**Hand-over after the growers' co-operative visit**

They need a walk-behind machine that sets plug seedlings in a single row on raised ridges. One person walks beside it, feeds the plants by hand and steers. Planting by hand takes them too long, and tractor planters will not turn in their small plots. We expect 300 machines a year.

- Plants come in 590 x 300 mm trays of 128 cells, standing in under-trays of 610 x 310 mm. It must carry three wet ones, 15 kg in all. A plug weighs up to 100 g.
- A practised hand feeds about 50 plants a minute.
- Plant spacing adjustable from 230 to 470 mm, planting depth from 50 to 100 mm, and the soil firmed on both sides of the plant.
- Ridges stand about 120 mm above the furrows, and furrow centres lie about 600 mm apart. Expect up to 150 N of soil resistance to planting.
- It must follow the ridge by itself as the ground rises and falls, and stay upright on side slopes of up to 8 degrees.
- Ground speed from 0.2 to 0.35 m/s, with reverse. It runs on petrol, which they carry anyway.
- At the row's end one person turns it round. The grips must take 450 N downward, and lifting the front wheels should never need more.
- No longer than 2.3 m, no wider than 1.05 m, under 180 kg without trays.
- It travels on a trailer, lashed at the front with 500 N on each side.
- Mud, dust, rain and fertiliser. Drives and planting parts must be guarded from the operator.

We are an ordinary small farm-machinery maker: cutting, forming, welding, machining and painting in house, with outside suppliers for castings, forgings, gears, plastics, rubber, springs, hydraulics and standard parts.

# The design

**What the field asks for**

At 230 mm spacing, 50 plants a minute is 0.19 m/s, so hand feeding sets the pace at close spacing. The planting tool must work at the machine's own speed against 150 N of soil. The body must rise, sink and tilt while its wheels stay in the furrows. At the row's end the grips carry 450 N, more than a metre behind the frame.

**Setting a plant with less drag**

A beak of two jaws takes the plug into the ridge and opens there. The simple way is a vertical slide. With a 281 mm stroke and 60 mm of it in the soil, the slide spends about 110 degrees of each turn in the ground. At 328 mm spacing that drags the beak 100 mm through the ridge. It also needs a sliding guide just where the soil flies.

I use a crank of 56 mm throw on a swinging arm. The crank pin is 105 mm from the arm's knee and the beak 250 mm, which multiplies the stroke. Two hangers and two arms form parallelograms, so the beak stays upright on an oval path. Through 60 mm of soil it still drags about 25 mm at 328 mm spacing and some 70 at 470; a better path for wide spacing has to be worked out.

Taking the motion as a sine of 140 mm, 150 N of soil and a beak of about 3.5 kg need (150 + 34) x 0.14 = 26 N m at the crank. The 40 expected of the drive isn't shown yet. The beak hangs well to one side of its arm, so knee and wrist each turn on two sealed 6804 bearings in a 66 mm boss. The other pivots of hangers and arms run in bronze bushes.

A cam with 8 mm of lift swings the jaws about 10 degrees each, which opens them some 72 mm at the tips. Two rubber lips wipe them on each stroke.

**Feeding by hand**

Dropping plants straight into the beak would ask for a hit every 1.2 s. A carousel of eight cups lets the operator work ahead. A Geneva drive moves it 45 degrees per plant, and a flap under each cup falls open at one outlet above the beak. A 6 N m limiter protects the drive; its push on fingers, 70 N in mid-step and more near the step's ends, is still to be worked out.

**One engine, two rates**

A bought 2.2 kW petrol engine gives 700 to 1,800 rpm at its half-speed output. Four gear stages give 49.7:1 and the chain to each wheel 2:1. On 436 mm tyres that is 0.16 to 0.41 m/s. Sliding the first gear gives neutral and reverse.

The wheels slip at an estimated 70 N m each, about 320 N at the ground. At full speed that is 265 W for both, with about 200 W for planting and 340 W for the pump at 70 bar. The engine has ample power.

Change gears for the spacing would mean opening a case in the field. A wide V-belt on variable pulleys, 70 to 114 mm in pitch, takes the 328 mm of equal pulleys down to 201 and up to 533 mm by a handwheel. A pin clutch stops the beak at one place, clear of the ground.

**Following the ridge, standing upright**

Each rear wheel sits on a chain case that swings about its drive shaft, so chain tension does not change. Raising the body takes up to an estimated 330 N m at each case, or 3.9 kN on the 170 mm arms. Over 115 mm that is about 450 J. By hand, with half a metre of lever travel, it would be 900 N, so the lift is hydraulic. A 32 mm cylinder gives 5.6 kN at 70 bar.

The left link is itself a cylinder of 25 mm bore. Its weaker side gives 2.3 kN against 1.9 needed. Its 45 mm each way moves the left wheel about 110 mm, which is 10 degrees over the 624 mm track.

A roller on the ridge works the height valve. A pendulum turns the levelling valve with about 0.045 N m per degree. The valve needs 0.05, so it answers at just over one degree. The depth lever tilts the plate that carries roller arm and valve: 15 notches of 5 mm, from 49 to 119 mm deep.

**Turning at the row's end**

A squeeze lever under each grip pushes a sprung key out of that wheel's drive, and the machine pivots on it. The handle is one bent tube of 32 x 3 mm in S355. At the cross tube, 450 N x 1.11 m over two legs is 250 N m each, or 138 MPa. Two 8 mm dowels, 108 mm apart, carry the moment into the planter plate: 508 N m gives 4.7 kN each, 94 MPa in shear. The 50 x 4 mm spine sees 67 MPa at the front wall.

For the trailer, each side of the 19 x 2 mm bumper has an eye. With 500 N on a 97 mm lever to the engine bed, the tube sees 118 MPa.

**Making 300 a year**

- **Frame, links and levers:** mostly laser-cut S235 plate of 8 and 10 mm. It needs no press tools.
- **Gear cases and crank case:** sand-cast A356 with 2 degrees of draft, bored afterwards. Three hundred sets do not justify a die.
- **Gears:** hobbed and case-hardened 16MnCr5.
- **Chain case shells and rims:** pressed from DC01 sheet.
- **Hood:** two vacuum-formed ASA shells. The skirt steps outward at its crease, so it leaves the tool.
- **Cups:** 2,400 a year, moulded in PP.
- **Bought:** engine, tank, pump, valves, cylinders, tyres, chains, belt, pulleys, bearings and seals.

**Hoses, cables and building order**

The pump draws from the gear case. A divider sends 0.5 l/min to levelling and the rest to the lift. The levelling hoses hang in loops long enough for the left case's full swing. Control cables run under the carousel to the handle. The only wiring is two leads from the stop button, which earths the magneto.

The frame is welded and painted first, then takes lift and valves. Transmission and planting gearbox are built on the bench and bolted on, followed by linkage and beak. Rear frame, carousel, closing wheels, chain cases and wheels come next; tank, rack and hood go on last. For service, the gear case has level and drain plugs outside, and with wheel and hub off, each chain case cover comes off by three screws.

**Check against the brief**

- **Trays:** met for size; three lie side by side on the rack. Its 20 x 5 mm front strut must still be calculated for the 15 kg.
- **Feeding 50 a minute:** met; the slowest travel at 230 mm spacing asks for 42.
- **Spacing 230 to 470 mm:** range met, 201 to 533; the beak's drag at wide spacing is open.
- **Depth 50 to 100 mm:** 50 is met; the first notch plants at 49 mm. 100 isn't shown: fully lowered gives about 101 on a 120 mm ridge, with 1 mm left for tolerances and dips. Longer jaws, with the depth lever's cable reset so that 50 stays within reach, must be worked out before release. The last notches need a higher ridge. Jaws 9 mm shorter would reach only 92 mm, and letting the front posts down instead would bring the closing wheels up against their stop.
- **Firming:** two tilted wheels, with three gaps; to be tested in soil.
- **Soil resistance 150 N:** open. The crank needs 26 N m and the feed up to 6; the belt's pull at the upper pulley's smallest pitch, 70 mm, must be calculated.
- **Following the ridge:** to be tested.
- **Side slope 8 degrees:** met at working height, 10 degrees.
- **Speed and reverse:** met, 0.16 to 0.41 m/s.
- **Furrows:** met; tracks of 576 mm in front and 624 mm behind lie within 12 mm of each furrow's centre.
- **450 N on the grips:** strength met, 138 MPa where S355 yields at 355. Lifting the front wheels takes an estimated 250 N at working height but 520 N fully raised: missed there, so turn with the body low. Before release, a spacer in the lift cylinder must end the stroke where 450 N still suffices; its length has to be worked out, and it costs ground clearance. The model does not have this spacer yet.
- **Length and width:** met, about 2,070 and 951 mm.
- **Mass:** estimated between 155 and 174 kg without trays; to be weighed.
- **Lashing:** the bumper tube holds, at 118 MPa of 235; the 4 mm engine bed that carries it doesn't. 73 N m twists its left overhang, 96 mm wide, to 142 MPa in shear, and S235 yields at 136. It needs a gusset to the frame plate, and is then to be tested.
- **Mud and weather:** bearings and cases are sealed; to be tested, as are zinc and paint against fertiliser.
- **Guards:** belt, chains and beak are covered; reach to be tested. The carousel's push on fingers is open.

One more weak spot: only a set bolt holds each front post at its height. With no lower stop, a post would pull right out after 252 mm, and its wheel could drop out when the nose is lifted. So a 6 mm cross pin, pressed through the post's top once it is in its block, stops it there after 197 mm. The pin lies fore and aft, to clear the hood when the axle rocks.

design.py (build123d, millimetres) builds the pieces and their assembly, and ends with product, the parts list, where each made piece names the folder of its shop programs. Its other words: bodies: what moves as one, the first standing still; joins: how the copies of a body hold; joints: a tree, each at 0 in the pose drawn; stops: copies that meet at the end of a range; loops: pins that close a linkage; couples: gears, screws, belts and cables; followers: pushed along until they touch; rolls: how it runs on the floor; springs: their two ends; cables: drawn only; order: each copy with the way it comes from, and how far; show: about six seconds of the product at work; along: threaded on before the wire is fixed; pushed: stays until it is moved on; limbs: a latch, tab or flap that bends as part of its piece; carries: the load of its use; yearly: how many are made in a year; spec: the ratings, loads, sizes and flows of such a product; drives: what moves each axis; tools: tool points with their payload; tolerances: datums, sizes and fits that matter, by piece. Part 1 of 8:

FILE: design.py
"""Walk-behind single-row vegetable transplanter: x runs rearward, y to its right, z up from the furrow."""
import functools
from bisect import bisect
from itertools import accumulate
from math import acos, asin, atan2, copysign, cos, degrees, dist, hypot, pi, radians, sin, sqrt, tan

from build123d import *


def polar(r, angle, about=(0, 0)):
    return (about[0] + r * cos(radians(angle)), about[1] + r * sin(radians(angle)))


def heading(a, b):
    return degrees(atan2(b[1] - a[1], b[0] - a[0]))


def plus(a, b):
    return (a[0] + b[0], a[1] + b[1])


def minus(a, b):
    return (a[0] - b[0], a[1] - b[1])


def xyz(place, y=0):
    return (place[0], y, place[1])


def meet(a, ra, b, rb, side=1):
    """The point that lies ra from a and rb from b, to the left of the line from a to b."""
    d = dist(a, b)
    return polar(ra, heading(a, b) + side * degrees(acos((ra * ra + d * d - rb * rb) / (2 * ra * d))), a)


def ring_of(r, count, first=0, about=(0, 0)):
    return [polar(r, first + 360 * k / count, about) for k in range(count)]


def centres(module, z1, z2):
    return module * (z1 + z2) / 2


def meshed(angle, a, za, b, zb):
    """How far the gear at b stands turned when it meshes with the gear at a."""
    line = heading(a, b)
    return line + 180 + 180 / zb - (angle - line) * za / zb


def pitch_radius(chain, teeth):
    return chain[0] / 2 / sin(pi / teeth)


def take_up(chain, teeth, length, links):
    """How far the middle of the slack run is pushed in when the chain is taut."""
    slack = chain[0] * (links - sum(teeth) / 2) - 2 * length - (chain[0] * (teeth[1] - teeth[0]) / 2 / pi) ** 2 / length
    return round(sqrt(slack * length / 2))


# ---------------------------------------------------------------- sizes
# Places in the side view are (x, z); a name that ends in _Y is a distance across the machine.
SIDES = (-1, 1)  # left, right
PLATE, LINK = 8, 10  # frame plates; links and levers
BOX, BOX_WALL = 40, 2.5
EYE, BUSH_D, PIN_D, FLANGE, END_PLAY = 14, 16, 12, 2, 0.5  # every pivot: a bronze bush on a shoulder screw
STACK = LINK + FLANGE
LEVER_T, LEVER_PIN, LEVER_HOLE = 5, 8, 8.2  # light levers turn straight on a shoulder screw
DOWEL, STOP_PIN, STOP_SLOT, TIGHT = 6, 10, 11.2, 0.02
DOWEL_HOLE, STOP_HOLE = DOWEL - TIGHT, STOP_PIN - TIGHT
BUSH_OVER, RUBBER_OVER = 0.03, 0.3  # bushes and seals are sold so much larger than their seats
SHAFT, KEY, KEY_SEAT, KEY_TOP = 20, 6, 3.5, 2.8  # DIN 6885 keys
PITCH = {3: 0.5, 4: 0.7, 5: 0.8, 6: 1, 8: 1.25, 10: 1.5, 12: 1.75}
CLEAR = {3: 3.4, 4: 4.5, 5: 5.5, 6: 6.6, 8: 9, 10: 11, 12: 13}
BEARINGS = {6002: (15, 32, 9), 6004: (20, 42, 12), 6204: (20, 47, 14), 6205: (25, 52, 15), 6804: (20, 32, 7)}
SEAL = (20, 35, 7)
END_CAP = (26, 6.5)  # closes the hole through which an anvil backs a blind bearing

# Wheels: split rims, 8 inch in front and 10 inch behind
FRONT_R, REAR_R, RIM_T = 176, 218, 2
FRONT_AXLE, FRONT_Y, REAR_Y = (-275, FRONT_R), 288, 312
FRONT_RIM = [(0, 31), (30, 31, 12), (54, 21, 25), (68, 1, 6), (100.5, 1, 4), (100.5, 28, 4), (113, 28, 4), (116, 34)]
REAR_RIM = [(0, 1), (108, 1, 4), (114, 17, 4), (126, 17, 4), (126, 31, 4), (135.5, 31, 4), (138, 36)]
FRONT_BOLTS, REAR_BOLTS, HUB_BOLTS = ring_of(83, 5), ring_of(90, 6), ring_of(50, 3)
VALVE_HOLE, VALVE_THREAD = 8.2, (8, 0.8)  # TR4 stems, through the wall of the well; a rim tape covers the inner half's hole
FRONT_VALVE, REAR_VALVE = ((FRONT_RIM[4][0], 11), 17, 0), ((111, 9), 83, heading(*REAR_RIM[1:3]) - 90)  # place in the section, angle round the wheel, lean
WEB_HOLES, HUB_PILOT = ring_of(96, 2, 30) + ring_of(40, 3, 60), (62, 6)
FRONT_TURN, REAR_TURN = 71, 50
HUB_L, HUB_D, HUB_NECK, HUB_STEP = 66, 44, 37, 3
REAR_HUB_D, REAR_HUB_Y, REAR_HUB_L, CROSS_BOLT_Y = 44, 266, 76, 331
AXLE_D, AXLE_Y, AXLE_END_Y = 25, 172, 372

# Front axle
POST_D, POST_Y, POST_FOOT, POST_L = 22, 228, 160, 285
POST_PIN, POST_PIN_Z = (DOWEL, 32), POST_FOOT + POST_L - 8  # keeps the post in its block if the set bolt slackens; it lies fore and aft, clear of the hood
ROCK_Z, ROCK, ROCK_PLAY, BEAM_D = 215, 10, 1.2, 28
BLOCK, BLOCK_W, BLOCK_L, STUB_D = 45, 32, 44, 20

# Main frame, mostly
FRAME_Y = 40
FRAME_FOOT = round(ROCK_Z + BEAM_D / 2 / cos(radians(ROCK)) + (FRAME_Y + PLATE) * tan(radians(ROCK)), 1)
BED_Z, BED_T = 276, 4
ENGINE_FEET = [(x, y) for x in (-280, -165) for y in (-20, 64)]
FRONT_WALL_X, REAR_WALL_X, SHELF_Z, SHELF_T = 95, 492, 519, 3
SPINE, SPINE_WALL, SPINE_Z, SPINE_END, SPINE_MITRE, SPINE_SLEEVE = 50, 4, 505, 312, 40, 14  # its end follows the planting gearbox, and backs the planter plate up to it
SPINE_L = SPINE_END - FRONT_WALL_X - PLATE
BUMPER_D, BUMPER_Y, BUMPER_BEND = 19, 89, 38
BUMPER = [(x, s * BUMPER_Y, z) for s in SIDES for x, z in ((-215, BED_Z - BUMPER_D / 2), (-372, BED_Z - BUMPER_D / 2), (-446, 324))[::-s]]
TANK_X, SHELF_LEG, TANK_SCREWS = -12, (-70, -52), [(x, y) for x in (-50, 50) for y in (-82, 82)]

# Transmission, 49.7:1 forward, neutral, 62.8:1 in reverse; the joint faces of both gear cases, of the pivot tubes and of pump and engine get flange sealant
FINE, COARSE, GEAR_W, BACKLASH = 1.5, 2, 16, 0.12
Z_INPUT, Z_FIRST, Z_LARGE, Z_PINION, Z_WHEEL, Z_REVERSE, Z_IDLER = 24, 19, 72, 22, 46, 19, 22
INPUT, PTO, PIVOT = (-200, 352), (-77, 317), (15, 252)
FIRST = meet(INPUT, centres(FINE, Z_INPUT, Z_LARGE), PTO, centres(FINE, Z_FIRST, Z_LARGE))
THIRD = meet(PTO, centres(COARSE, Z_PINION, Z_WHEEL), PIVOT, centres(COARSE, Z_PINION, Z_WHEEL))
REVERSE = meet(INPUT, centres(FINE, Z_REVERSE, Z_IDLER), FIRST, centres(FINE, Z_IDLER, Z_LARGE), -1)
THIRD_TURN = meshed(0, PIVOT, Z_WHEEL, THIRD, Z_PINION)
PTO_TURN = meshed(THIRD_TURN, THIRD, Z_WHEEL, PTO, Z_PINION)
FIRST_TURN = meshed(PTO_TURN, PTO, Z_LARGE, FIRST, Z_FIRST)
REVERSE_TURN = meshed(FIRST_TURN, FIRST, Z_LARGE, REVERSE, Z_IDLER)
INPUT_TURN = min((meshed(FIRST_TURN, FIRST, Z_LARGE, INPUT, Z_INPUT) + 360 * k / Z_INPUT for k in range(Z_INPUT)),
                 key=lambda turn: abs(sin(radians(turn - meshed(REVERSE_TURN, REVERSE, Z_IDLER, INPUT, Z_REVERSE)) * Z_REVERSE / 2)))  # both pinions in mesh
SPLIT_Y, HALF, GEAR_ROOM, LEFT_DEEP, LUG_SEAT = -100, 52, 30, 41, 42
LEFT_BEARING_Y, RIGHT_BEARING_Y = SPLIT_Y - GEAR_ROOM, SPLIT_Y + GEAR_ROOM
MIDDLE_Y, CLIP_GROOVE = RIGHT_BEARING_Y - 2 * GEAR_W, (19, 1.3)  # DIN 471, 20
CAST_WALL, DRAFT, LUG_R = 6, 2, 8
FILLER, LEVEL_PLUG, SUCTION, RETURN = (-20, 366), (-105, 302), (-59, 249), (-40, 388)  # ISO 9974 ports: spot-faced, with bonded seals
PORT_LEVEL, PLUG_LEVEL, PORT_SEAL, RIB_BOSS = 46, 58, (14.7, 22, 1.5), (-63, 275)
SUMP_DRAIN = polar(47, 220, PIVOT)  # behind the left chain case
DOME_R, DOME_LEVEL, DOME_TOP, GEARBOX_BLOCK = 40, 55, 63, (-137, 387)  # the raised housing round the belt shaft, and the block ahead of it
GEARBOX = [(*INPUT, 52), (*PIVOT, 59), (*THIRD, 59), (-22, 374, 40), (*FIRST, 67)]
GEARBOX_LUGS = [polar(55, 130, INPUT), polar(55, 215, INPUT), (-122, 251), polar(62, 235, PIVOT), polar(62, 325, PIVOT), polar(62, 15, THIRD), (-14, 416), (-78, 425), (-168, 419)]
GEARBOX_DOWELS = [polar(55, 172, INPUT), polar(62, 280, PIVOT)]
GEARBOX_MOUNTS, MOUNT_DEEP = [(-98, 392), (-8, 372), (-38, 274)], 14  # blind, from the frame's side
ENGINE_SCREWS = [polar(r, a, INPUT) for r, a in ((68, 100), (64, 151), (64, 236))]  # in ears outside the oil
PUMP_SCREWS, PIVOT_SCREWS = ring_of(34, 4, 50, INPUT), ring_of(38, 3, 30, PIVOT)
ENGINE_SHAFT, ENGINE_PILOT, PUMP_PILOT, PUMP_L = 18, 44, 32, 40
SPIGOT, SPIGOT_L, SPIGOT_PLAY = 42, 7.5, 0.03  # each pivot tube centres itself in the bore of the cross shaft's bearing
PTO_SCREWS, PTO_END_Y = ring_of(45, 2, 90, PTO), 118
BRAKE_PIN_Y, BRAKE_PLATE, BRAKE_HUB = 6, 4, 32  # the parking brake

# Gear shift: the first gear slides from the input pinion, through neutral, to the reverse idler; the pump turns in all three
SHIFT_W, SHIFT_STEP, SHIFT_HUB, SHIFT_L, FORK_T, FORK_NECK, FORK_PLAY = 8, 9, 38, 24.7, 5, 30, 0.15
REVERSE_Y = LEFT_BEARING_Y + CLIP_GROOVE[1]
FORWARD_Y, IDLER_LEVEL = REVERSE_Y + 2 * SHIFT_STEP, SPLIT_Y - REVERSE_Y - SHIFT_W + STACK
SHIFT_RAIL, SHIFT_D, RAIL_LEVEL, DETENT_Y, DETENT_ANGLE, DETENT_GROOVE, DETENT_BALL = (-73, 402), 12, 9, -58, 82, (10, 3), 5
FORK_Y, RAIL_LEAD = SPLIT_Y + RAIL_LEVEL - FORK_T, 2.5
SHIFT_ENDS, SHIFT_SEAL = (LEFT_BEARING_Y + 2 * SHIFT_STEP, -20), (-69, 9, 2)  # the O-ring's groove: place, floor, width
INPUT_HUB, INPUT_HUB_Y, ENGINE_SEAT, STUB_L, TANG_Y, TANG_DEEP = 30, -80, 22, 17, -140, 7

# Chain cases: 08B chain of 86 links on 13 and 26 teeth
CASE_L, CASE_R, CASE_LIP, CASE_T, CASE_DEEP, CASE_Y = 421, (55, 66), 8, 2, 19, 239
CASE_ANGLE = -degrees(asin((PIVOT[1] - REAR_R) / CASE_L))
REAR_AXLE = polar(CASE_L, CASE_ANGLE, PIVOT)
CASE_POSTS, CAP_HOLE, MUD_HOLE = [(34, -43), (240, 0), (335, 0)], 60, 40
TENSIONER_POST = (CASE_POSTS[0][0], -CASE_POSTS[0][1])  # a fourth post, so that either case has one under the slack run
WHEEL_CHAIN, SMALL_CHAIN = (12.7, 17, 11.8), (9.525, 13.5, 8.2)  # ISO 606 08B and 06B: pitch, width over the pins, height of the plates
WHEEL_TEETH, WHEEL_LINKS, SMALL_TEETH, SMALL_HUB = (13, 26), 86, (20, 20), 16
BOW_T, BOW_W, BOW_R, BOW_TAIL = 1.2, 20, 300, 345  # the leaf spring that takes up the wheel chain
TUBE_D, TUBE_BORE, JOURNAL, SLEEVE_D, SLEEVE_Y, SLEEVE_L, TUBE_END_Y = 50, 28, 40, 56, 168, 54, 231
HOUSING_D, HOUSING_Y, HOUSING_L = 64, 176, 48
SPROCKET_END_Y, CROSS_SHAFT_Y, CHAIN_Y, AXLE_CLIP_Y = 251, 251.5, 240, 250
CASE_RIB = (40, 20, 3)  # closes the case against twisting
ARM_L, ARM_ANGLE, ARM_Y = 170, 97, 200
ARM_PIN = polar(ARM_L, ARM_ANGLE, PIVOT)

# Steering clutches: each wheel sprocket runs free on its axle, and drives it by hardened dogs and a sprung draw key, in grease
DOG, DOG_Y, DOG_TRAVEL, DOG_SLOTS, DOG_ROD, DOG_ROD_L, DOG_HEAD = (60, 8, 8), 229, 6, 3, 6, 80, 4.5
DOG_HUB_D, DOG_RING, DOG_HIGH, DOG_ROOM, DOG_WASHER = 74, 40, 5, 62, (66, 4)
RELEASE_TIP, RELEASE_ARM, RELEASE_EYE, RELEASE_STOP_X = 9, 20, (-48, 188), -100  # in plan, from the axle
RELEASE_PIVOT, RELEASE_CABLE_Y = (-RELEASE_ARM, DOG_Y - DOG_ROD_L - DOG_HEAD - RELEASE_TIP), RELEASE_EYE[1]
RELEASE_SWING = round(degrees(asin(DOG_TRAVEL / RELEASE_ARM)) - 0.2)

# Lift and levelling
BAR, BAR_SECTION, CROSSHEAD_L, BAR_BRACKET, BAR_EYE = (350, 392), (30, 16), 92, 6, (30, 12)
LIFT, LEVEL, BAR_WALL, BAR_SLEEVE = (-10, 105), 45, 4, 20  # the cylinders' ends are the stops: with both drawn in, the left chain case stays under the crank case
GUIDE_D, GUIDE_Y, GUIDE_SLEEVE = 16, 31, (24, 18, 70)
LINK_L, LINK_ANGLE = dist(ARM_PIN, BAR), heading(ARM_PIN, BAR)
PENDULUM_Z, PENDULUM_L, PENDULUM_OUT, BOB_D, BOB_L = 486, 172, 61, 56, 70  # 0.045 N m on its valve for each degree of tilt
PENDULUM_SWING = round(degrees(asin((FRAME_Y - BOB_D / 2) / PENDULUM_L)), 1)
ROTARY_L, ROTARY_SHAFT, ROTARY_SCREWS = 42, 12, [(0, -18), (0, 18)]

# Ridge sensor
ROCKER, SENSOR, ROLLER, ROLLER_R, ROLLER_L = (102, 256), (142, 262), (420, 168), 45, 120
VALVE_SCREWS, SPOOL_OUT = [(-20, -10), (20, 10)], 55
SENSOR_SWING, SENSOR_STOP, FINGER_R, FINGER_L = (-5, 5), 32, 10, 58
FINGER_TIP = plus(SENSOR, (0, FINGER_L + FINGER_R))
HEIGHT_VALVE = plus(SENSOR, (FINGER_R + SPOOL_OUT, FINGER_L))
ROCKER_CABLE, DEPTH_STOP, LIFT_STOP = (262, 300), (510, 470), plus(FINGER_TIP, (-38, 0))
DEPTH_PIVOT, DEPTH_STEPS, DEPTH_STEP, DEPTH_RATIO = (470, 580), 15, 3.6, 0.25  # 5 mm a notch, from 49 to 119 deep
DEPTH_LEAN, DEPTH_KINK, DEPTH_SLOPE, DEPTH_END = 3 * DEPTH_STEP, 174, 32, 64
DEPTH_ROD, DEPTH_ROOT, DEPTH_ROD_Y, DEPTH_PUSH = (6, 2), (24, 15, 37), 130, 3  # a blade that springs into its notch: its section; width, start and end of its root
DEPTH_SCREWS = [polar(r, 90 - DEPTH_LEAN) for r in (21, 30)]
DEPTH_TIP = polar(DEPTH_END, DEPTH_SLOPE, polar(DEPTH_KINK, 90 - DEPTH_LEAN, DEPTH_PIVOT))
GATE_Z, GATE_T, GATE_Y, GATE_END, GATE_SLOT = 737, 3, (65, 156), 562, 26
GATE_BOLTS, GATE_ARM = [(500, 720), (550, 720)], (22, 6)

# Planting gearbox
PLANT_IN, PLANT_OUT = (326, 612), (412, 492)
PLANT_IDLER = meet(PLANT_IN, centres(COARSE, Z_PINION, Z_WHEEL), PLANT_OUT, centres(COARSE, Z_WHEEL, Z_WHEEL))
IDLER_TURN = meshed(0, PLANT_OUT, Z_WHEEL, PLANT_IDLER, Z_WHEEL)
PLANT_IN_TURN = meshed(IDLER_TURN, PLANT_IDLER, Z_WHEEL, PLANT_IN, Z_PINION)
PLANT_Y, PLANT_HALF, PLANT_ROOM = -40, 80, 54
PLANTER = [(*PLANT_IN, 72), (*PLANT_OUT, 60), (*PLANT_IDLER, 61)]
PLANTER_LUGS = [polar(78, 60, PLANT_IN), polar(78, 140, PLANT_IN), polar(78, 205, PLANT_IN), polar(66, 222, PLANT_OUT), polar(66, 335, PLANT_OUT), polar(67, 15, PLANT_IDLER)]
PLANTER_DOWELS = [polar(78, 172, PLANT_IN), polar(66, 20, PLANT_OUT)]
PLANTER_MOUNTS = [polar(46, 90, PLANT_IN), polar(46, 215, PLANT_IN), (368, 529), (428, 540)]
COVER_SCREWS = [polar(r, a, PLANT_IN) for r, a in ((50, 33), (50, 5), (58, 130), (50, 185), (50, 290))]
COVER_R, COVER_FLANGE, COVER_SEAT, COVER_BODY, COVER_LUG, COVER_BOSS = 50, 8, 10, 16, 18, (42, 22)
PLUG_ANGLE, PLUG_Y = 112, 5
STAY_SCREW, NECK_SCREWS, NECK_R = (421, 588), ring_of(28.5, 3, 60, PLANT_OUT), 36
NECK_SPIGOT, NECK_RECESS, MOUNT_LEVEL = 46, 3, 59  # the neck centres the crank case on the planting gearbox

# Relay of the main clutch: the handle's lever pulls the bell crank, whose link draws the engine's clutch in by a second cable
RELAY, RELAY_SWING, RELAY_GUIDE = (287, 675), 35, (246, 617)
RELAY_PIN, RELAY_ROD, RELAY_SPARE = (-12, 19), (24, 15), (12, 36)  # holes of the bell crank, from its pivot
RELAY_L, RELAY_TURN = dist(plus(RELAY, RELAY_PIN), RELAY_GUIDE), heading(plus(RELAY, RELAY_PIN), RELAY_GUIDE)
RELAY_TRAVEL = round(RELAY_L - dist(polar(hypot(*RELAY_PIN), heading((0, 0), RELAY_PIN) + RELAY_SWING, RELAY), RELAY_GUIDE), 1)
RELAY_STOP, RELAY_STOP_H, RELAY_WIRE = polar(42, RELAY_TURN, RELAY_GUIDE), 25, COVER_SEAT + 1.5 * LEVER_T

# Planting clutch: two pins in a sprung sleeve drive the output shaft. With the lever up, a plunger stands in the way of the sleeve's ramp,
# which draws the pins and comes to rest on it, 44 degrees past the top of the stroke; the beak's weight keeps it there
SLEEVE_FACE_Y, SLEEVE_STEPS, SLEEVE_FLAT, SLEEVE_TRAVEL, SLEEVE_SPRING = PLANT_Y + PLANT_ROOM - GEAR_W - CLIP_GROOVE[1], [(56, 24), (34, 10)], 24, 6, 30
SLEEVE_L_ALL, SLEEVE_PIN, SLEEVE_PIN_R, SLEEVE_PIN_OUT, SLEEVE_HOLES = sum(length for _, length in SLEEVE_STEPS), (8, 24), 20, 7.3, 6
PLUNGER_D, PLUNGER_Y, PLUNGER_ANGLE, PLUNGER_SEAT, PLUNGER_TIP, PLUNGER_STROKE, RAMP_LEAD = 10, -14, 205, 72, 39, 10, 33

# Planting belt, a variator: the handwheel closes the upper pulley and the sprung lower one gives way, 70 to 114 in pitch, for 200 to 530 between plants; as drawn, 92 and 92 give 328
BELT_Y, BELT_R, BELT_W, BELT_T, BELT_FLANK = 96, 40, 22, 8, 13  # DIN 7719 wide V-belt
PULLEY_R, PULLEY_W, PULLEY_HUB, PULLEY_KEY_Y = 60, 32, 23, 101
SPACING_WHEEL, SPACING_Y, SPACING_TURNS, ADJUSTER_SCREWS, SHIELD_CAP = (70, 18), 140, 5, ring_of(43, 2, 55), 66
CLUTCH, CLUTCH_D, CLUTCH_Y, CLUTCH_ANGLE, CLUTCH_SWING, CLUTCH_GATE, CLUTCH_BEND = (70, 378), 12, -150, 36.5, 5, 416, 24
CLUTCH_KNEE = polar(455, CLUTCH_ANGLE)
CLUTCH_ROD = [(0, 74, 0), (0, CLUTCH_Y, 0), (CLUTCH_KNEE[0], CLUTCH_Y, CLUTCH_KNEE[1]), (520, -205, 457)]
CLUTCH_PIN_Y, CLUTCH_PUSH, CLUTCH_SPRING, CLUTCH_ARM = 66, 7, 24, 115
CLUTCH_STOP = plus(CLUTCH, (45, -CLUTCH_ARM))
SHIELD_R, SHIELD_Y, SHIELD_T, SHIELD_TURN, SHIELD_ARC = 78, (60, 120), 1.5, -55, 215
SHIELD_POSTS = [polar(68, 10, PLANT_IN), polar(68, 100, PLANT_IN), (10, 381)]
BAND_R = 64  # the belt guard's lower part

# Crank case and planting linkage
CRANK_AXIS, THROW, CRANK_TURN = (611.5, 497), 56, 110
OBLONG_R, OBLONG_Y, OBLONG_DEEP, OBLONG_BOSS, OBLONG_SCREWS = 46, -232, 30, 52, [(467, 492), (559, 495)]
APRON, APRON_T, APRON_BOLTS, MUD_FLAP_T = (103, 217, -68), 8, [(u, -59) for u in (112, 140, 180, 208)], 3  # along and across the crank case, from its front shaft
HANGER_PIN, HANGER_L, SECOND_HANGER, SECOND_ARM = (468, 612), 180, (64, -24), (20, -65)
ARM_TO_CRANK, ARM_TO_BEAK, ARM_BEND = 105, 250, 25
CRANK_PIN = polar(THROW, CRANK_TURN, CRANK_AXIS)
KNEE = meet(HANGER_PIN, HANGER_L, CRANK_PIN, ARM_TO_CRANK, -1)
ARM_TURN = heading(KNEE, CRANK_PIN) - ARM_BEND
WRIST = polar(ARM_TO_BEAK, ARM_TURN, KNEE)
STAY_Y = PLANT_Y - PLANT_HALF - LINK
HANGER_Y, KNEE_Y, MAIN_Y, CRANK_Y = (STAY_Y - FLANGE - STACK * k for k in range(4))
HANGER_SLEEVE, HANGER_PAD, BOSS_D = 83.6, 14, 26
LINK_BOSS, LINK_PIN, KNEE_BUSH = (38, 66), 22, 27  # knee and wrist carry the beak's overhang, each on two sealed ball bearings
KNEE_BOSS_Y, WRIST_BOSS_Y = KNEE_Y + 0.3, MAIN_Y + 0.3
CAM_BASE, CAM_LIFT, CAM_DWELL, CAM_Y, CAM_ROLLER, CAM_LEVER_L, CAM_TAIL = 22, 8, (70, 157), 61, 16, 52, 43
CAM_STUD, CAM_ROLLER_W = (6, 16), 11  # KR16
CAM_PIVOT = plus(PLANT_OUT, (CAM_BASE + CAM_ROLLER / 2, -CAM_LEVER_L))
CAM_STOP, CAM_SPRING, CAM_TAIL_R = plus(CAM_PIVOT, (CAM_TAIL, 60)), plus(CAM_PIVOT, (26, 66)), 8
CAM_HOOK = CAM_PIVOT[1] + CAM_TAIL_R + 0.25

# Beak
BEAK_OFFSET, BEAK_W, BEAK_T, BEAK_SKIRT = (-105, -60), 55, 3, 40
BEAK = plus(WRIST, BEAK_OFFSET)
JAW_Y, JAW_Z, JAW_PIN, JAW_OPEN, JAW_MODULE = 50, -26, 8, 11, 2.5
YOKE_T, YOKE_H, YOKE_W, YOKE_BACK = 4, 26, 51.5, 70
JAW_TOP, JAW_TIP, JAW_T = (42, -36), (6, -229), 1.5  # radius, height
SPOUT, FUNNEL_T = 74, 1
FUNNEL = [(32, -29), ((SPOUT - FUNNEL_T) / 2, -29, 2.5), ((SPOUT - FUNNEL_T) / 2, 14, 10), (57.5, 85)]
JAW_SPRING, JAW_CABLE, JAW_GUIDE = (22, -86), (-22, -88), (-20, 425)  # the cable's guide stands at half the stroke's height

UPRIGHT_Y, UPRIGHT_W, UPRIGHT_Z, UPRIGHT_HOLE, UPRIGHT_SCREWS = -41, 21, (-38, 80), (-66, 48), [(-27, -14), (-27, -30)]  # on the carrier; it leads the jaws' cable

# Beak wiper: the jaws pass between two rubber lips on a fork, which a spring holds up against its stop
WIPER, WIPER_Y, WIPER_Z, WIPER_T, WIPER_SWING, WIPER_LUG = (528, 318), 100, 215, 3, 8, 6
WIPER_X, WIPER_GAP, WIPER_EYE, WIPER_ANCHOR, HOOK_R, HOOK_L = (515, 545, 565, 752), 58, (533, 396), (458, 352), 7, (8.7, 10.6)
LIP, LIP_Z, LIP_T, LIP_SCREWS, LIP_ROOT, LIP_BEND = (578, 30, 750, 80), WIPER_Z + WIPER_T, 3, [(x, 70) for x in (590, 663, 736)], WIPER_GAP - 3, 75

# Rear frame and carousel
CROSS_TUBE, CROSS_END_Y, CHEEK_Z, CHEEK_DOWEL = (470, 676.5), 120, 660, 8
CHEEK_SCREWS, CHEEK_DOWELS = ([(CROSS_TUBE[0] + s * x, CHEEK_Z) for s in SIDES] for x in (36, 54))  # the dowels carry the handle's moment
STRUT_SCREWS = [(412, 677), (435, 677)]  # the left cheek's
HANDLE_D, HANDLE_WALL, HANDLE_BEND, HANDLE_Y, GRIP_Y, HANDLE_TOP, HANDLE_END = 32, 3, 70, 100, 200, (1020, 865), (1600, 900)
HANDLE = [(x, s * y, z) for s in SIDES for x, y, z in ((CROSS_TUBE[0] - BOX / 2, HANDLE_Y, CROSS_TUBE[1]), (972, HANDLE_Y, CROSS_TUBE[1]), (HANDLE_TOP[0], GRIP_Y, HANDLE_TOP[1]), (HANDLE_END[0], GRIP_Y, HANDLE_END[1]))[::-s]]
PANEL_AT, PANEL_T, CONTROL_SCREWS, CONTROL_AXIS, CONTROL_SWING, SWITCH_D = 300, 3, [(-24, 0), (24, 0)], 30, 25, 22
CONTROL_Y = (-105, 105, -55, 55, -155)  # throttle, lift, brake, gear shift and main clutch
SQUEEZE_PIVOT, SQUEEZE_L, SQUEEZE_ARM, STEERING_SWING = (44, -27), 190, 35, 26  # a steering lever under each grip
SPINDLE_X, TABLE_Z, TABLE_T = 765, CROSS_TUBE[1] + HANDLE_D / 2, 5
TABLE_POSTS = [(0, -150), (0, 150), (135, -62), (135, 62)]
OUTLET_Z, OUTLET_T, DECK_Z, DECK_T, DECK_R, DECK_RIM = 727, 4, 754, 3, 200, 14
CUPS, CUP_R, CUP_HOLE, CUP_MOUTH, CUP_H, CUP_WALL = 8, 135, 82, 100, 136, 1.8
HINGE_Z, HINGE_FROM, HINGE_TO, HINGE_T, HINGE_PIN, HINGE_SCREWS, FLAP_T, FLAP_OPEN = 743, 108, 192, 3, 4, (119, 181), 1.2, 65
GENEVA, GENEVA_Z, GENEVA_T, GENEVA_PIN, GENEVA_LOCK, GENEVA_TURN = 80, 710, 6, 10, 22, 100
GENEVA_THROW, GENEVA_R = GENEVA * sin(pi / CUPS), GENEVA * cos(pi / CUPS)
MITRE, MITRE_SHAFT, MITRE_SCREWS, FEED_CHAIN_Y = (SPINDLE_X + GENEVA, 602), 12, ring_of(32, 4, 45), 82
FEED_L, FEED_TURN, FEED_LINKS, CRANK_L, CRANK_LINKS = dist(PLANT_OUT, MITRE), heading(PLANT_OUT, MITRE), 114, dist(PLANT_OUT, CRANK_AXIS), 62  # a screw with a pad takes up each chain
FEED_GUARD_R, FEED_GUARD_Y, FEED_GUARD_POSTS, NOSE_SCREWS = 42, (75, 96), [(82, 16), (FEED_L - 70, 0)], ring_of(20.5, 2)
LIMITER_D, LIMITER_Y, LIMITER_L = 42, 76, 32  # it slips at 70 N on a cup, and drops in again in time

# Guard round the beak
RAIL_Y, RAIL_T, RAIL_Z, RAIL_H, RAIL_FROM, RAIL_TO, RAIL_BEND = 215, 4, 550, 25, 505, 950, 170
RAIL = [(RAIL_FROM, -RAIL_Y), (RAIL_TO, -RAIL_Y), (RAIL_TO, RAIL_Y), (RAIL_FROM, RAIL_Y)]
LEG_X, LEG_W, LEG_SCREWS = 752, 46, [(-12, 185), (12, 185)]
GUARD_T, GUARD_KNOBS, GUARD_SCREWS = 2, [(522, 562), (648, 708)], [(677, 505), (677, 480)]

# Rack and trays
WIRE, WIRE_BEND, TRAY_Z, RACK_X, RIB_PITCH, RIBS, RIB_H = 7, 12, 912, (-112, 518), 155, 6, 27
LOOP_X, LOOP_Y, LOOP_TOP = (45, 470), 472, 953
BEARER, RACK_POST_X, RACK_POST_Y, RACK_POST_D, STRUT_X = 19, 368, 165, 19, 204
RACK_BEAM, RACK_BEAM_Z, SOCKET_D, SOCKET_Z, SOCKET_L, RACK_BOLT_Z = 25, 712, 25, 695, 100, 768
TRAY, TRAY_FLOOR, TRAY_RIM, CELL_FOOT, EMPTY_PULLED = (610, 310, 33), 2.5, 7, 280, 22
EMPTY_TILT = degrees(atan2(TRAY[2] - TRAY_FLOOR, TRAY[0] / 2 - TRAY_RIM + CELL_FOOT - EMPTY_PULLED))
GUIDE_X, GUIDE_SIDES, GUIDE_BOLT = 308, (-92, -42), (322, 693)  # the control cables lie on the sleeve of its bolt

# Closing wheels
CLOSING_PIVOT, CLOSING_BOX, CLOSING_Y, CLOSING_SWING, CLOSING_STOP = (497, 325), 30, 190, (-6, 7), 34
CLOSING_D, CLOSING_BEND, CLOSING_KNEE, CLOSING_EYE, CLOSING_TAIL = 13, 38, (590, 393), 52, (1045, 325)
CLOSING_RISE = heading(CLOSING_PIVOT, CLOSING_KNEE)
CLOSING_ARM = [(x, s * y, z) for s in SIDES for (x, z), y in ((polar(CLOSING_EYE, CLOSING_RISE, CLOSING_PIVOT), CLOSING_Y + 7), (CLOSING_KNEE, CLOSING_Y + 7), ((1010, 425), CLOSING_Y + 7), (CLOSING_TAIL, CLOSING_Y - 10))[::-s]]
DRUM, DRUM_Y, DRUM_R, DRUM_W, DRUM_TILT, DRUM_HUB = (918, 235), 56, 102, 54, 20, 56
DRUM_SPACER = 10  # two on each axle; moved from side to side, they set the gap at the ground to 48, 67 or 86
DRUM_REACH = (CLOSING_TAIL[0] - DRUM[0], (CLOSING_TAIL[1] - DRUM[1]) / cos(radians(DRUM_TILT)))
SCRAPER_SCREWS, SCRAPER_TURN = [(170, 12), (170, 44)], -10

# Hood: rows of x, half width, top, fullness
HOOD_BASE, HOOD_HEM, HOOD_CREASE, HOOD_T, HOOD_DRAFT, HOOD_END, HOOD_DECK = 425, 455, 485, 3, 3, 434, 600
HOOD = [(-395, 40, 448, 3.5), (-388, 84, 497, 3.8), (-372, 116, 520, 4.2), (-345, 142, 541, 4.5), (-300, 166, 568, 4.8), (-250, 179, 590, 5.2), (-180, 187, 611, 6), (-100, 189, 625, 7),
        (0, 189, 634, 7.5), (65, 189, 637, 7.5), (100, 189, 631, 7.5), (128, 189, 611, 8.5), (158, 189, HOOD_DECK, 11), (200, 189, HOOD_DECK, 12), (450, 187, HOOD_DECK, 12)]
HOOD_SCREWS, HOOD_PAD, NECK_HOLE = [(174, -85), (174, 85)], 3, 60
HEAT_SHIELD, HEAT_SLOPE, HEAT_T, HEAT_GAP, HEAT_SCREWS, MUFFLER_SIDE = [(-58, 122), (74, 202)], 9, 1.2, 10, [(-45, 142), (46, 176)], 62
SKIRT_STEP, SKIRT_LAP = 0.6, 2.1  # the skirt steps out at the crease and not in, as a formed shell has no undercut
COWL_NOTCH = [(322, 610), (338, 590, 6), (378, 590, 6), (386, 610)]  # it lies beside the clutch lever
COWL_EDGE = [(-176, 440), (-119, 487, 20), (-70, 498, 60), (-20, 501, 60), (30, 492, 30), (227, 507), (380, 522, 10), (409, 556, 10), (460, 562)]
COWL_WELL = [(480, 164), (191, 164, 30), (191, -164, 30), (480, -164)]
# The bonnet's edges, as seen from 45 degrees above the side: x, and the height in that view
COWL_OPENING = [(-366, 520), (-366, 281, 30), (-80, 279), (38, 290, 45), (38, 520)]
BONNET_EDGE = [(-378, 520), (-378, 272, 36), (-300, 271, 10), (-240, 303, 60), (-110, 315, 12), (-68, 268, 10), (52, 276, 55), (52, 520)]


# ---------------------------------------------------------------- sketches and features
def wrap(*circles):
    """The outline that a string takes round circles (x, y, r), anticlockwise; a negative r is a hollow."""
    normals = [heading(a, b) - degrees(acos(max(-1, min(1, round((a[2] - b[2]) / dist(a[:2], b[:2]), 12))))) for a, b in zip(circles, circles[1:] + circles[:1])]
    edges = []
    for k, (c, after) in enumerate(zip(circles, circles[1:] + circles[:1])):
        turn = (normals[k] - normals[k - 1]) % 360 - (360 if c[2] < 0 else 0)
        if c[2]:
            edges.append(Edge.make_three_point_arc(*(polar(c[2], normals[k - 1] + turn * t, c) for t in (0, 0.5, 1))))
        a, b = polar(c[2], normals[k], c), polar(after[2], normals[k], after)
        if dist(a, b) > 1e-4:
            edges.append(Edge.make_line(a, b))
    return Face(Wire(edges))


def turn_at(a, b, c):
    return (heading(b, c) - heading(a, b) + 180) % 360 - 180


def outline(*corners):
    """A polygon through corners (x, y) or (x, y, fillet radius)."""
    if sum(a[0] * b[1] - b[0] * a[1] for a, b in zip(corners, corners[1:] + corners[:1])) < 0:
        corners = corners[::-1]
    circles = []
    for a, b, c in zip(corners[-1:] + corners, corners, corners[1:] + corners[:1]):
        turn = turn_at(a, b, c)
        r = copysign(b[2], turn) if len(b) > 2 else 0
        circles.append((*polar(r / cos(radians(turn / 2)), heading(a, b) + 90 + turn / 2, b), r))
    return wrap(*circles)


def lobed(centre, r, lobes, blend):
    """A disc with lobes that blend into it; each lobe is a list of circles, anticlockwise."""
    hollow = lambda c, side: (*meet(centre, r + blend, c[:2], c[2] + blend, side), -blend)
    return wrap(*(c for lobe in lobes for c in (hollow(lobe[0], -1), *lobe, hollow(lobe[-1], 1), (*centre, r))))


def oblong(x0, y0, x1, y1, r=0):
    return outline((x0, y0, r), (x1, y0, r), (x1, y1, r), (x0, y1, r))


def disc(d, at=(0, 0)):
    return Face(Wire.make_circle(d / 2, Plane((*at, 0))))


def beside(line, off, radius=0):
    """The corners of a line that runs off to the left of a sheet's middle line; bends have that middle radius, or their own."""
    corners = [polar(off, heading(*line[:2]) + 90, line[0])]
    for a, b, c in zip(line, line[1:], line[2:]):
        turn = turn_at(a, b, c)
        corners.append((*polar(off / cos(radians(turn / 2)), heading(a, b) + 90 + turn / 2, b), (b[2] if len(b) > 2 else radius) - off * copysign(1, turn)))
    return corners + [polar(off, heading(*line[-2:]) + 90, line[-1])]


def folded(line, t, inside=None):
    """The section of a sheet of thickness t that is bent along a middle line."""
    middle = (inside or t) + t / 2
    return outline(*beside(line, t / 2, middle), *beside(line, -t / 2, middle)[::-1])


def strip(here, way, t, *moves):
    """The section of a strip whose middle line runs through straights (length) and bends (radius, angle)."""
    across = lambda: [polar(s * t / 2, way + 90, here) for s in SIDES]
    edges = [Edge.make_line(*across())]
    for move in moves:
        start = across()
        if isinstance(move, tuple):
            centre = polar(move[0], way + copysign(90, move[1]), here)
            turn = lambda q, part: polar(dist(centre, q), heading(centre, q) + part * move[1], centre)
            edges += [Edge.make_three_point_arc(q, turn(q, 0.5), turn(q, 1)) for q in start]
            here, way = turn(here, 1), way + move[1]
        else:
            here = polar(move, way, here)
            edges += [Edge.make_line(a, b) for a, b in zip(start, across())]
    return Face(Wire([*edges, Edge.make_line(*across())]))


def arc_slot(r, start, end, width=STOP_SLOT, about=(0, 0)):
    return wrap((*polar(r, start, about), width / 2), (*about, r + width / 2), (*polar(r, end, about), width / 2), (*about, width / 2 - r))


def stop_slot(r, at, low, high):
    """The slot in which a stop pin at that angle lets a lever turn from low to high."""
    play = degrees((STOP_SLOT - STOP_PIN) / 2 / r)
    return arc_slot(r, at - high + play, at - low - play)


def tooth_edges(module, teeth, numbers, backlash):
    """Involute flanks, tips and roots of the numbered teeth; tooth 0 lies on the x axis."""
    pitch = module * teeth / 2
    base, tip, root = pitch * cos(radians(20)), pitch + module, pitch - 1.25 * module
    involute = lambda r: tan(acos(base / r)) - acos(base / r)
    half = lambda r: degrees((pi * module - 2 * backlash) / 4 / pitch + involute(pitch) - involute(max(r, base)))
    low, edges = max(base, root + 0.3 * module), []
    foot = half(low) + degrees(0.16 * module / root)
    for k in numbers:
        a = 360 * k / teeth
        for s in SIDES:
            edges.append(Edge.make_line(polar(root, a + s * foot), polar(low, a + s * half(low))))
            edges.append(Edge.make_three_point_arc(*(polar(r, a + s * half(r)) for r in (low, (low + tip) / 2, tip))))
        edges.append(Edge.make_three_point_arc(*(polar(tip, a + s * half(tip)) for s in (-1, 0, 1))))
        edges.append(Edge.make_three_point_arc(polar(root, a + foot), polar(root, a + 180 / teeth), polar(root, a + 360 / teeth - foot)))
    return edges, polar(root, 360 * numbers[0] / teeth - foot), polar(root, 360 * (numbers[-1] + 1) / teeth - foot)


def gear_face(module, teeth):
    return Face(Wire(tooth_edges(module, teeth, range(teeth), BACKLASH)[0]))


def slab(face, z0, z1, mode=Mode.ADD, on=Plane.XY, taper=0):
    """Extrudes a sketch from z0 to z1 above a plane."""
    face = face if face.normal_at().Z * (z1 - z0) > 0 else -face
    extrude(on.offset(z0) * face, abs(z1 - z0), taper=taper, mode=mode)


def cut(face, z0=-1000, z1=1000, on=Plane.XY, taper=0):
    slab(face, z0, z1, Mode.SUBTRACT, on, taper)


def trim(face, on=Plane.XY):
    slab(face, -1500, 1500, Mode.INTERSECT, on)


def rounds(d, places, z0, z1, mode=Mode.ADD, on=Plane.XY):
    """Round bosses, or holes, from z0 to z1 above a plane."""
    with Locations(*(on * Pos(*p, (z0 + z1) / 2) for p in places)):
        Cylinder(d / 2, abs(z1 - z0), mode=mode)


def holes(d, places, z0=-1000, z1=1000, on=Plane.XY):
    rounds(d, places, z0, z1, Mode.SUBTRACT, on)


def cones(d0, d1, places, z0, z1, mode=Mode.ADD, on=Plane.XY):
    (z0, d0), (z1, d1) = sorted([(z0, d0), (z1, d1)])
    with Locations(*(on * Pos(*p, (z0 + z1) / 2) for p in places)):
        Cone(d0 / 2, d1 / 2, z1 - z0, mode=mode)


def tapped(d, places, z0, z1, on=Plane.XY):
    """Blind threads from the face at z0 to z1, drilled three pitches deeper."""
    core = round(d - PITCH[d] + 0.01, 1)
    floor = z1 + copysign(3 * PITCH[d], z1 - z0)
    holes(d, places, z0, z1, on)
    holes(core, places, z1, floor, on)
    cones(core, 0, places, floor, floor + copysign(0.3 * core, z1 - z0), Mode.SUBTRACT, on)


def countersunk(places, top):
    holes(CLEAR[5], places)
    cones(CLEAR[5], 11.3, places, top - 2.9, top, Mode.SUBTRACT)


def turned(steps, bores=(), z=0, edge=0.5):
    """Revolves steps (diameter, length) about z, with bores (diameter, length); the ends are chamfered."""
    def line(steps, way):
        ends = list(accumulate((length for _, length in steps), initial=z))
        points = [(d / 2, h) for (d, _), a, b in zip(steps, ends, ends[1:]) for h in (a, b)]
        (r0, a), (r1, b) = points[0], points[-1]
        return [(r0 - way * edge, a), (r0, a + edge), *points[1:-1], (r1, b - edge), (r1 - way * edge, b)] if edge else points
    outer = line(steps, 1)
    inner = line(bores, -1) if bores else [(0, z), (0, outer[-1][1])]
    spun(Face(Wire.make_polygon(outer + inner[::-1])))


def spun(section, mode=Mode.ADD):
    """Revolves a section (radius, height) about z."""
    revolve(Plane.XZ * section, Axis.Z, mode=mode)


def keyway(bore, key=KEY, top=KEY_TOP):
    cut(oblong(0, -key / 2, bore / 2 + top, key / 2))


def key_seat(d, z, length, key=KEY, deep=KEY_SEAT):
    """A closed seat on the +x side of a shaft, with its middle at z."""
    cut(wrap((0, z - (length - key) / 2, key / 2), (0, z + (length - key) / 2, key / 2)), d / 2 - deep, d, Plane.YZ)


def bent(points, radius, d, wall=0):
    """Sweeps a rod or tube along straights and bends of one radius."""
    points, edges = [Vector(p) for p in points], []
    here = points[0]
    for a, b, c in zip(points, points[1:], points[2:]):
        u, v = (b - a).normalized(), (c - b).normalized()
        run = radius * tan(radians(u.get_angle(v)) / 2)
        edges += [Edge.make_line(here, b - u * run), Edge.make_tangent_arc(b - u * run, u, b + v * run)]
        here = b + v * run
    section = Face(Wire.make_circle(d / 2), [Wire.make_circle(d / 2 - wall)] if wall else [])
    sweep(Plane(points[0], z_dir=points[1] - points[0]) * section, Wire(edges + [Edge.make_line(here, points[-1])]))


def box_tube(size, wall, length):
    slab(oblong(-size / 2, -size / 2, size / 2, size / 2, wall + 1), 0, length)
    cut(oblong(wall - size / 2, wall - size / 2, size / 2 - wall, size / 2 - wall, 1), 0, length)


def round_tube(d, wall, length):
    rounds(d, O, 0, length)
    holes(d - 2 * wall, O)


O = [(0, 0)]
SLANT = Plane((0, 0, 0), (1, 0, 0), (0, -1, 1))  # looks down on the left side at 45 degrees


# ---------------------------------------------------------------- hood
def hood_section(x, half, top, n):
    high, turns = top - HOOD_BASE, [k * pi / 1200 for k in range(1201)]
    rise = [abs(sin(t)) ** (2 / n) if 0 < k < 1200 else 0 for k, t in enumerate(turns)]
    fine = [Vector(x, (half - high * r * tan(radians(HOOD_DRAFT))) * copysign(abs(cos(t)) ** (2 / n) * (k != 600), cos(t)), HOOD_BASE + high * r) for k, (t, r) in enumerate(zip(turns, rise))]
    run = [0, *accumulate((b - a).length for a, b in zip(fine, fine[1:]))]
    spots = [(bisect(run, s := run[-1] * k / 28) - 1, s) for k in range(1, 28)]
    points = [fine[0], *(fine[i] + (fine[i + 1] - fine[i]) * ((s - run[i]) / (run[i + 1] - run[i])) for i, s in spots), fine[-1]]
    return Wire([Edge.make_spline(points, parameters=list(range(29))), Edge.make_line(fine[-1], fine[0])])


def even(rows, count):
    """Rows at even steps, on curves that pass through the given ones and never overshoot them."""
    steps = [hypot(b[0] - a[0], max(abs(b[1] - a[1]), abs(b[2] - a[2]))) for a, b in zip(rows, rows[1:])]
    rates = [[(v - u) / h for u, v in zip(a, b)] for a, b, h in zip(rows, rows[1:], steps)]
    slopes = [rates[0], *([2 * p * q / (p + q) if p * q > 0 else 0 for p, q in zip(a, b)] for a, b in zip(rates, rates[1:])), rates[-1]]
    out = []
    for i in range(count):
        s, k = i * sum(steps) / (count - 1), 0
        while k < len(steps) - 1 and s > steps[k]:
            s, k = s - steps[k], k + 1
        t, h = s / steps[k], steps[k]
        out.append([(1 + 2 * t) * (1 - t) ** 2 * a + t * (1 - t) ** 2 * h * p + t * t * (3 - 2 * t) * b + t * t * (t - 1) * h * q for a, b, p, q in zip(rows[k], rows[k + 1], slopes[k], slopes[k + 1])])
    return out


@functools.cache
def hood_body():
    """The solid that the cowl lies on and the bonnet lies under."""
    return Solid.make_loft([hood_section(x, half - HOOD_T, top - HOOD_T, n) for x, half, top, n in even(HOOD, 44)])


def hood_face():
    return max(hood_body().faces(), key=lambda f: f.area)


def slanted(corners):
    """The room inside an outline of the bonnet or of the cowl's opening, on both sides."""
    prism = Solid.extrude(SLANT.offset(200) * outline(*corners), SLANT.z_dir * 500) & Solid.make_box(1200, 400, 900, Plane((-600, -400, 0)))
    return prism.fuse(prism.mirror(Plane.XZ)).clean()


def skirt_lining():
    """The cowl's inner face below the crease."""
    return Solid.thicken(hood_face(), SKIRT_STEP).faces().sort_by(SortBy.AREA)[-1]

def make_cowl():
    shell, lower, opening = Solid.thicken(hood_face(), HOOD_T), Solid.thicken(skirt_lining(), HOOD_T), slanted(COWL_OPENING)
    with BuildPart() as skirt:
        add(lower)
        trim(oblong(-420, HOOD_HEM, COWL_EDGE[1][0] + 5, HOOD_CREASE), Plane.XZ)
    with BuildPart() as p:
        add(shell)
        trim(oblong(-420, HOOD_CREASE - SKIRT_LAP, HOOD_END, 700), Plane.XZ)
        add(skirt.part)
        cut(outline(*COWL_EDGE, (460, 440)), on=Plane.XZ)
        cut(outline(*COWL_WELL), 570, 700)
        cut(outline(*COWL_NOTCH), 0, 300, Plane.XZ)
        add(opening, mode=Mode.SUBTRACT)
        holes(CLEAR[6], HOOD_SCREWS, 570, 700)
    return p.part


def make_bonnet():
    shell, keep = Solid.thicken(hood_face(), -HOOD_T), slanted(BONNET_EDGE)
    with BuildPart() as p:
        add(shell)
        add(keep, mode=Mode.INTERSECT)
        holes(NECK_HOLE, [(TANK_X, 0)], 570, 700)
    return p.part


def make_hood_bracket():
    foot, top = SPINE_Z + SPINE / 2 + 1.5, HOOD_DECK - HOOD_T - HOOD_PAD - 1.5
    with BuildPart() as p:
        slab(folded([(-102, top), (-56, top), (-56, foot), (56, foot), (56, top), (102, top)], 3), -11, 11, on=Plane.YZ)
        holes(CLEAR[6], [(0, y) for _, y in HOOD_SCREWS])
    return p.part


def make_heat_shield():
    """About the engine's shaft: it stands 10 off the muffler, between it and hood, tank and leads; the fan's air blows through the gap."""
    (front, low), corner, slope, t = HEAT_SHIELD[0], HEAT_SHIELD[1], HEAT_SLOPE, HEAT_T
    face, run = MUFFLER_SIDE + HEAT_GAP, (corner[0] - front) / cos(radians(slope))
    flange = folded([(-8, face + t / 2), (2 * t, face + t / 2), (2 * t, 0)], t)
    with BuildPart() as p:
        slab(outline((front, low, 5), (corner[0], low), corner, polar(-run, slope, corner)), face, face + t)
        slab(flange, 0, run - 16, on=Plane((*polar(-run, slope, corner), 0), (*polar(1, slope + 90), 0), (*polar(1, slope), 0)))
        slab(flange, 16, corner[1] - low, on=Plane((*corner, 0), (1, 0, 0), (0, -1, 0)))
        holes(CLEAR[5], HEAT_SCREWS)
    return p.part


# ---------------------------------------------------------------- plain stock
def make_bar(d, length):
    with BuildPart() as p:
        rounds(d, O, 0, length)
    return p.part


def make_tube(d, wall, length):
    with BuildPart() as p:
        round_tube(d, wall, length)
    return p.part


def make_box(size, wall, length):
    with BuildPart() as p:
        box_tube(size, wall, length)
    return p.part


def make_bent(points, radius, d, wall=0):
    with BuildPart() as p:
        bent(points, radius, d, wall)
    return p.part


def make_post(d, length, thread):
    with BuildPart() as p:
        rounds(d, O, 0, length)
        tapped(thread, O, length, length - 14)
    return p.part


def make_boss(length):
    with BuildPart() as p:
        turned([(BOSS_D, length)], [(BUSH_D, length)])
    return p.part


# ---------------------------------------------------------------- main frame
def frame_plate(*top):
    """A leg of each plate stands under the tank shelf."""
    leg = (SHELF_LEG[1], 432, 8), (SHELF_LEG[1], SHELF_Z), (SHELF_LEG[0], SHELF_Z), (SHELF_LEG[0], 422, 8)
    slab(outline((-308, BED_Z), (-308, FRAME_FOOT), (-120, FRAME_FOOT), (-20, 212, 30), (125, 212, 20), (125, 330, 10), *top, *leg, (-118, 410, 20), (-118, BED_Z, 4)), 0, PLATE)
    holes(TUBE_D + 0.3, [PIVOT])
    holes(CLUTCH_D + 0.3, [CLUTCH])
    holes(30, [PTO])


def make_left_frame_plate():
    with BuildPart() as p:
        frame_plate((112, 350), (112, 440, 5), (30, 440, 20))
        holes(CLEAR[8], GEARBOX_MOUNTS)
        holes(8, [ROCKER])
        holes(SHIFT_D + 3, [SHIFT_RAIL])
        holes(PORT_SEAL[1] + 6, [RETURN])
    return p.part


def make_right_frame_plate():
    with BuildPart() as p:
        frame_plate((112, 350), (112, 440, 20), (165, 488, 5), (165, 522, 5), (85, 522, 20), (20, 450, 30))
        holes(CLEAR[10], PTO_SCREWS)
        holes(6, SHIELD_POSTS[2:])
        holes(22, GEARBOX_MOUNTS)  # a socket passes here
        holes(8.5, [SHIFT_RAIL])
    return p.part


def make_front_wall():
    with BuildPart() as p:
        slab(outline((-FRAME_Y, 350), (FRAME_Y, 350), (FRAME_Y, 536), (-102, 536, 8), (-102, 443, 8), (-FRAME_Y, 443)), 0, PLATE)
        holes(CLEAR[12], [(0, BAR[1])])
        holes(CLEAR[8], [(s * GUIDE_Y, BAR[1]) for s in SIDES])
        holes(6, [plus((0, PENDULUM_Z), s) for s in ROTARY_SCREWS])
    return p.part


def make_rear_wall():
    with BuildPart() as p:
        slab(outline((-48, CLOSING_PIVOT[1] + CLOSING_BOX / 2), (48, CLOSING_PIVOT[1] + CLOSING_BOX / 2), (48, 412, 4), (FRAME_Y, 412), (FRAME_Y, 480), (5, 480, 8), (-48, 412, 8)), 0, PLATE)
        holes(GUIDE_D + 0.2, [(s * GUIDE_Y, BAR[1]) for s in SIDES])
    return p.part


def cheek_seat():
    """The saddle that the rear cross tube drops into, with its screws and dowels."""
    x, z = CROSS_TUBE
    cut(oblong(x - BOX / 2 - 0.5, z - BOX / 2 - 0.5, x + BOX / 2 + 0.5, z + BOX, 3))
    holes(8, CHEEK_SCREWS)
    holes(CHEEK_DOWEL + TIGHT, CHEEK_DOWELS)


def make_planter_plate():
    follower, end = plus(CAM_PIVOT, (0, CAM_LEVER_L)), CHEEK_DOWELS[1][0] + 12
    with BuildPart() as p:
        slab(outline((191, 486, 5), (235, 445, 30), (365, 445, 20), (385, 422, 15), (500, 422, 8), (500, 625, 20), (end, CHEEK_Z - 12, 8), (end, CHEEK_Z + 12, 8), (400, CHEEK_Z + 12, 15), (385, 690, 15), (290, 690, 30), (245, 630, 30),
                     (191, 524, 5)), 0, PLATE)
        cheek_seat()
        holes(30, [PLANT_IN, PLANT_OUT])
        holes(CLEAR[8], PLANTER_MOUNTS)
        holes(8, [(STRUT_X, SPINE_Z), CAM_PIVOT])
        holes(6, SHIELD_POSTS[:2])
        cut(wrap((*follower, 8), (*plus(follower, (CAM_LIFT, 0)), 8)))  # clears the cam follower's nut
    return p.part


def make_spine():
    with BuildPart() as p:
        box_tube(SPINE, SPINE_WALL, SPINE_L + SPINE / 2)
        cut(oblong(-SPINE, -SPINE, SPINE, SPINE), 0, SPINE, Plane((0, 0, SPINE_L), (1, 0, 0), (0, *polar(1, 90 - SPINE_MITRE))))
        holes(SPINE_SLEEVE + 0.2, [(0, STRUT_X - FRONT_WALL_X - PLATE)], on=Plane.YZ)
    return p.part


def make_spine_sleeve():
    return make_tube(SPINE_SLEEVE, 2.5, SPINE)


def make_engine_bed():
    with BuildPart() as p:
        slab(outline((-314, -BUMPER_Y - 8, 10), (-218, -BUMPER_Y - 8, 5), (-218, -45, 5), (-135, -45, 3), (-135, BUMPER_Y + 8, 10), (-314, BUMPER_Y + 8, 10)), 0, BED_T)
        holes(CLEAR[8], ENGINE_FEET)
    return p.part


def make_bumper():
    return make_bent(BUMPER, BUMPER_BEND, BUMPER_D, 2)


def make_bumper_tab():
    with BuildPart() as p:
        slab(outline((-14, -13), (62, -13, 8), (62, 13, 8), (-14, 13)), 0, 5)
        holes(11, [(47, 0)])
    return p.part


def make_axle_hanger():
    with BuildPart() as p:
        slab(outline((-FRAME_Y, BED_Z - ROCK_Z), (-FRAME_Y, 25), (-16, -22, 12), (16, -22, 12), (FRAME_Y, 25), (FRAME_Y, BED_Z - ROCK_Z)), 0, PLATE)
        holes(POST_D + 0.3, O)
    return p.part


def make_tank_shelf():
    with BuildPart() as p:
        slab(outline((TANK_X - 66, -92, 10), (FRONT_WALL_X, -92), (FRONT_WALL_X, FRAME_Y - 1), (70, FRAME_Y - 1, 3), (70, 92, 10), (TANK_X - 66, 92, 10)), 0, SHELF_T)
        holes(CLEAR[6], [plus(s, (TANK_X, 0)) for s in TANK_SCREWS])
        holes(70, [(TANK_X, 0)])
    return p.part


def make_pivot_tube(start):
    """The chain case swings on its journal; start is the gearbox's face, measured outward from the middle. The spigot carries the shaft seal."""
    groove, seat = SLEEVE_Y + SLEEVE_L + FLANGE + 0.3, BEARINGS[6804][2]
    with BuildPart() as p:
        turned([(SPIGOT - SPIGOT_PLAY, SPIGOT_L), (TUBE_D, SLEEVE_Y - FLANGE - start), (JOURNAL - 0.04, groove - SLEEVE_Y + FLANGE), (37.5, 1.85), (JOURNAL - 0.04, TUBE_END_Y - groove - 1.85)],
               [(SEAL[1], SEAL[2]), (TUBE_BORE, TUBE_END_Y - start + SPIGOT_L - SEAL[2] - seat), (BEARINGS[6804][1] - TIGHT, seat)], -SPIGOT_L)
    return p.part


def make_left_pivot_tube():
    return make_pivot_tube(HALF - SPLIT_Y)


def make_right_pivot_tube():
    return make_pivot_tube(SPLIT_Y + HALF)


def make_pivot_flange():
    screws = [minus(s, PIVOT) for s in PIVOT_SCREWS]
    with BuildPart() as p:
        slab(wrap(*(c for s in screws for c in ((*s, 12), (0, 0, 35)))), 0, PLATE)
        holes(TUBE_D + 0.2, O)
        holes(CLEAR[8], screws)
    return p.part
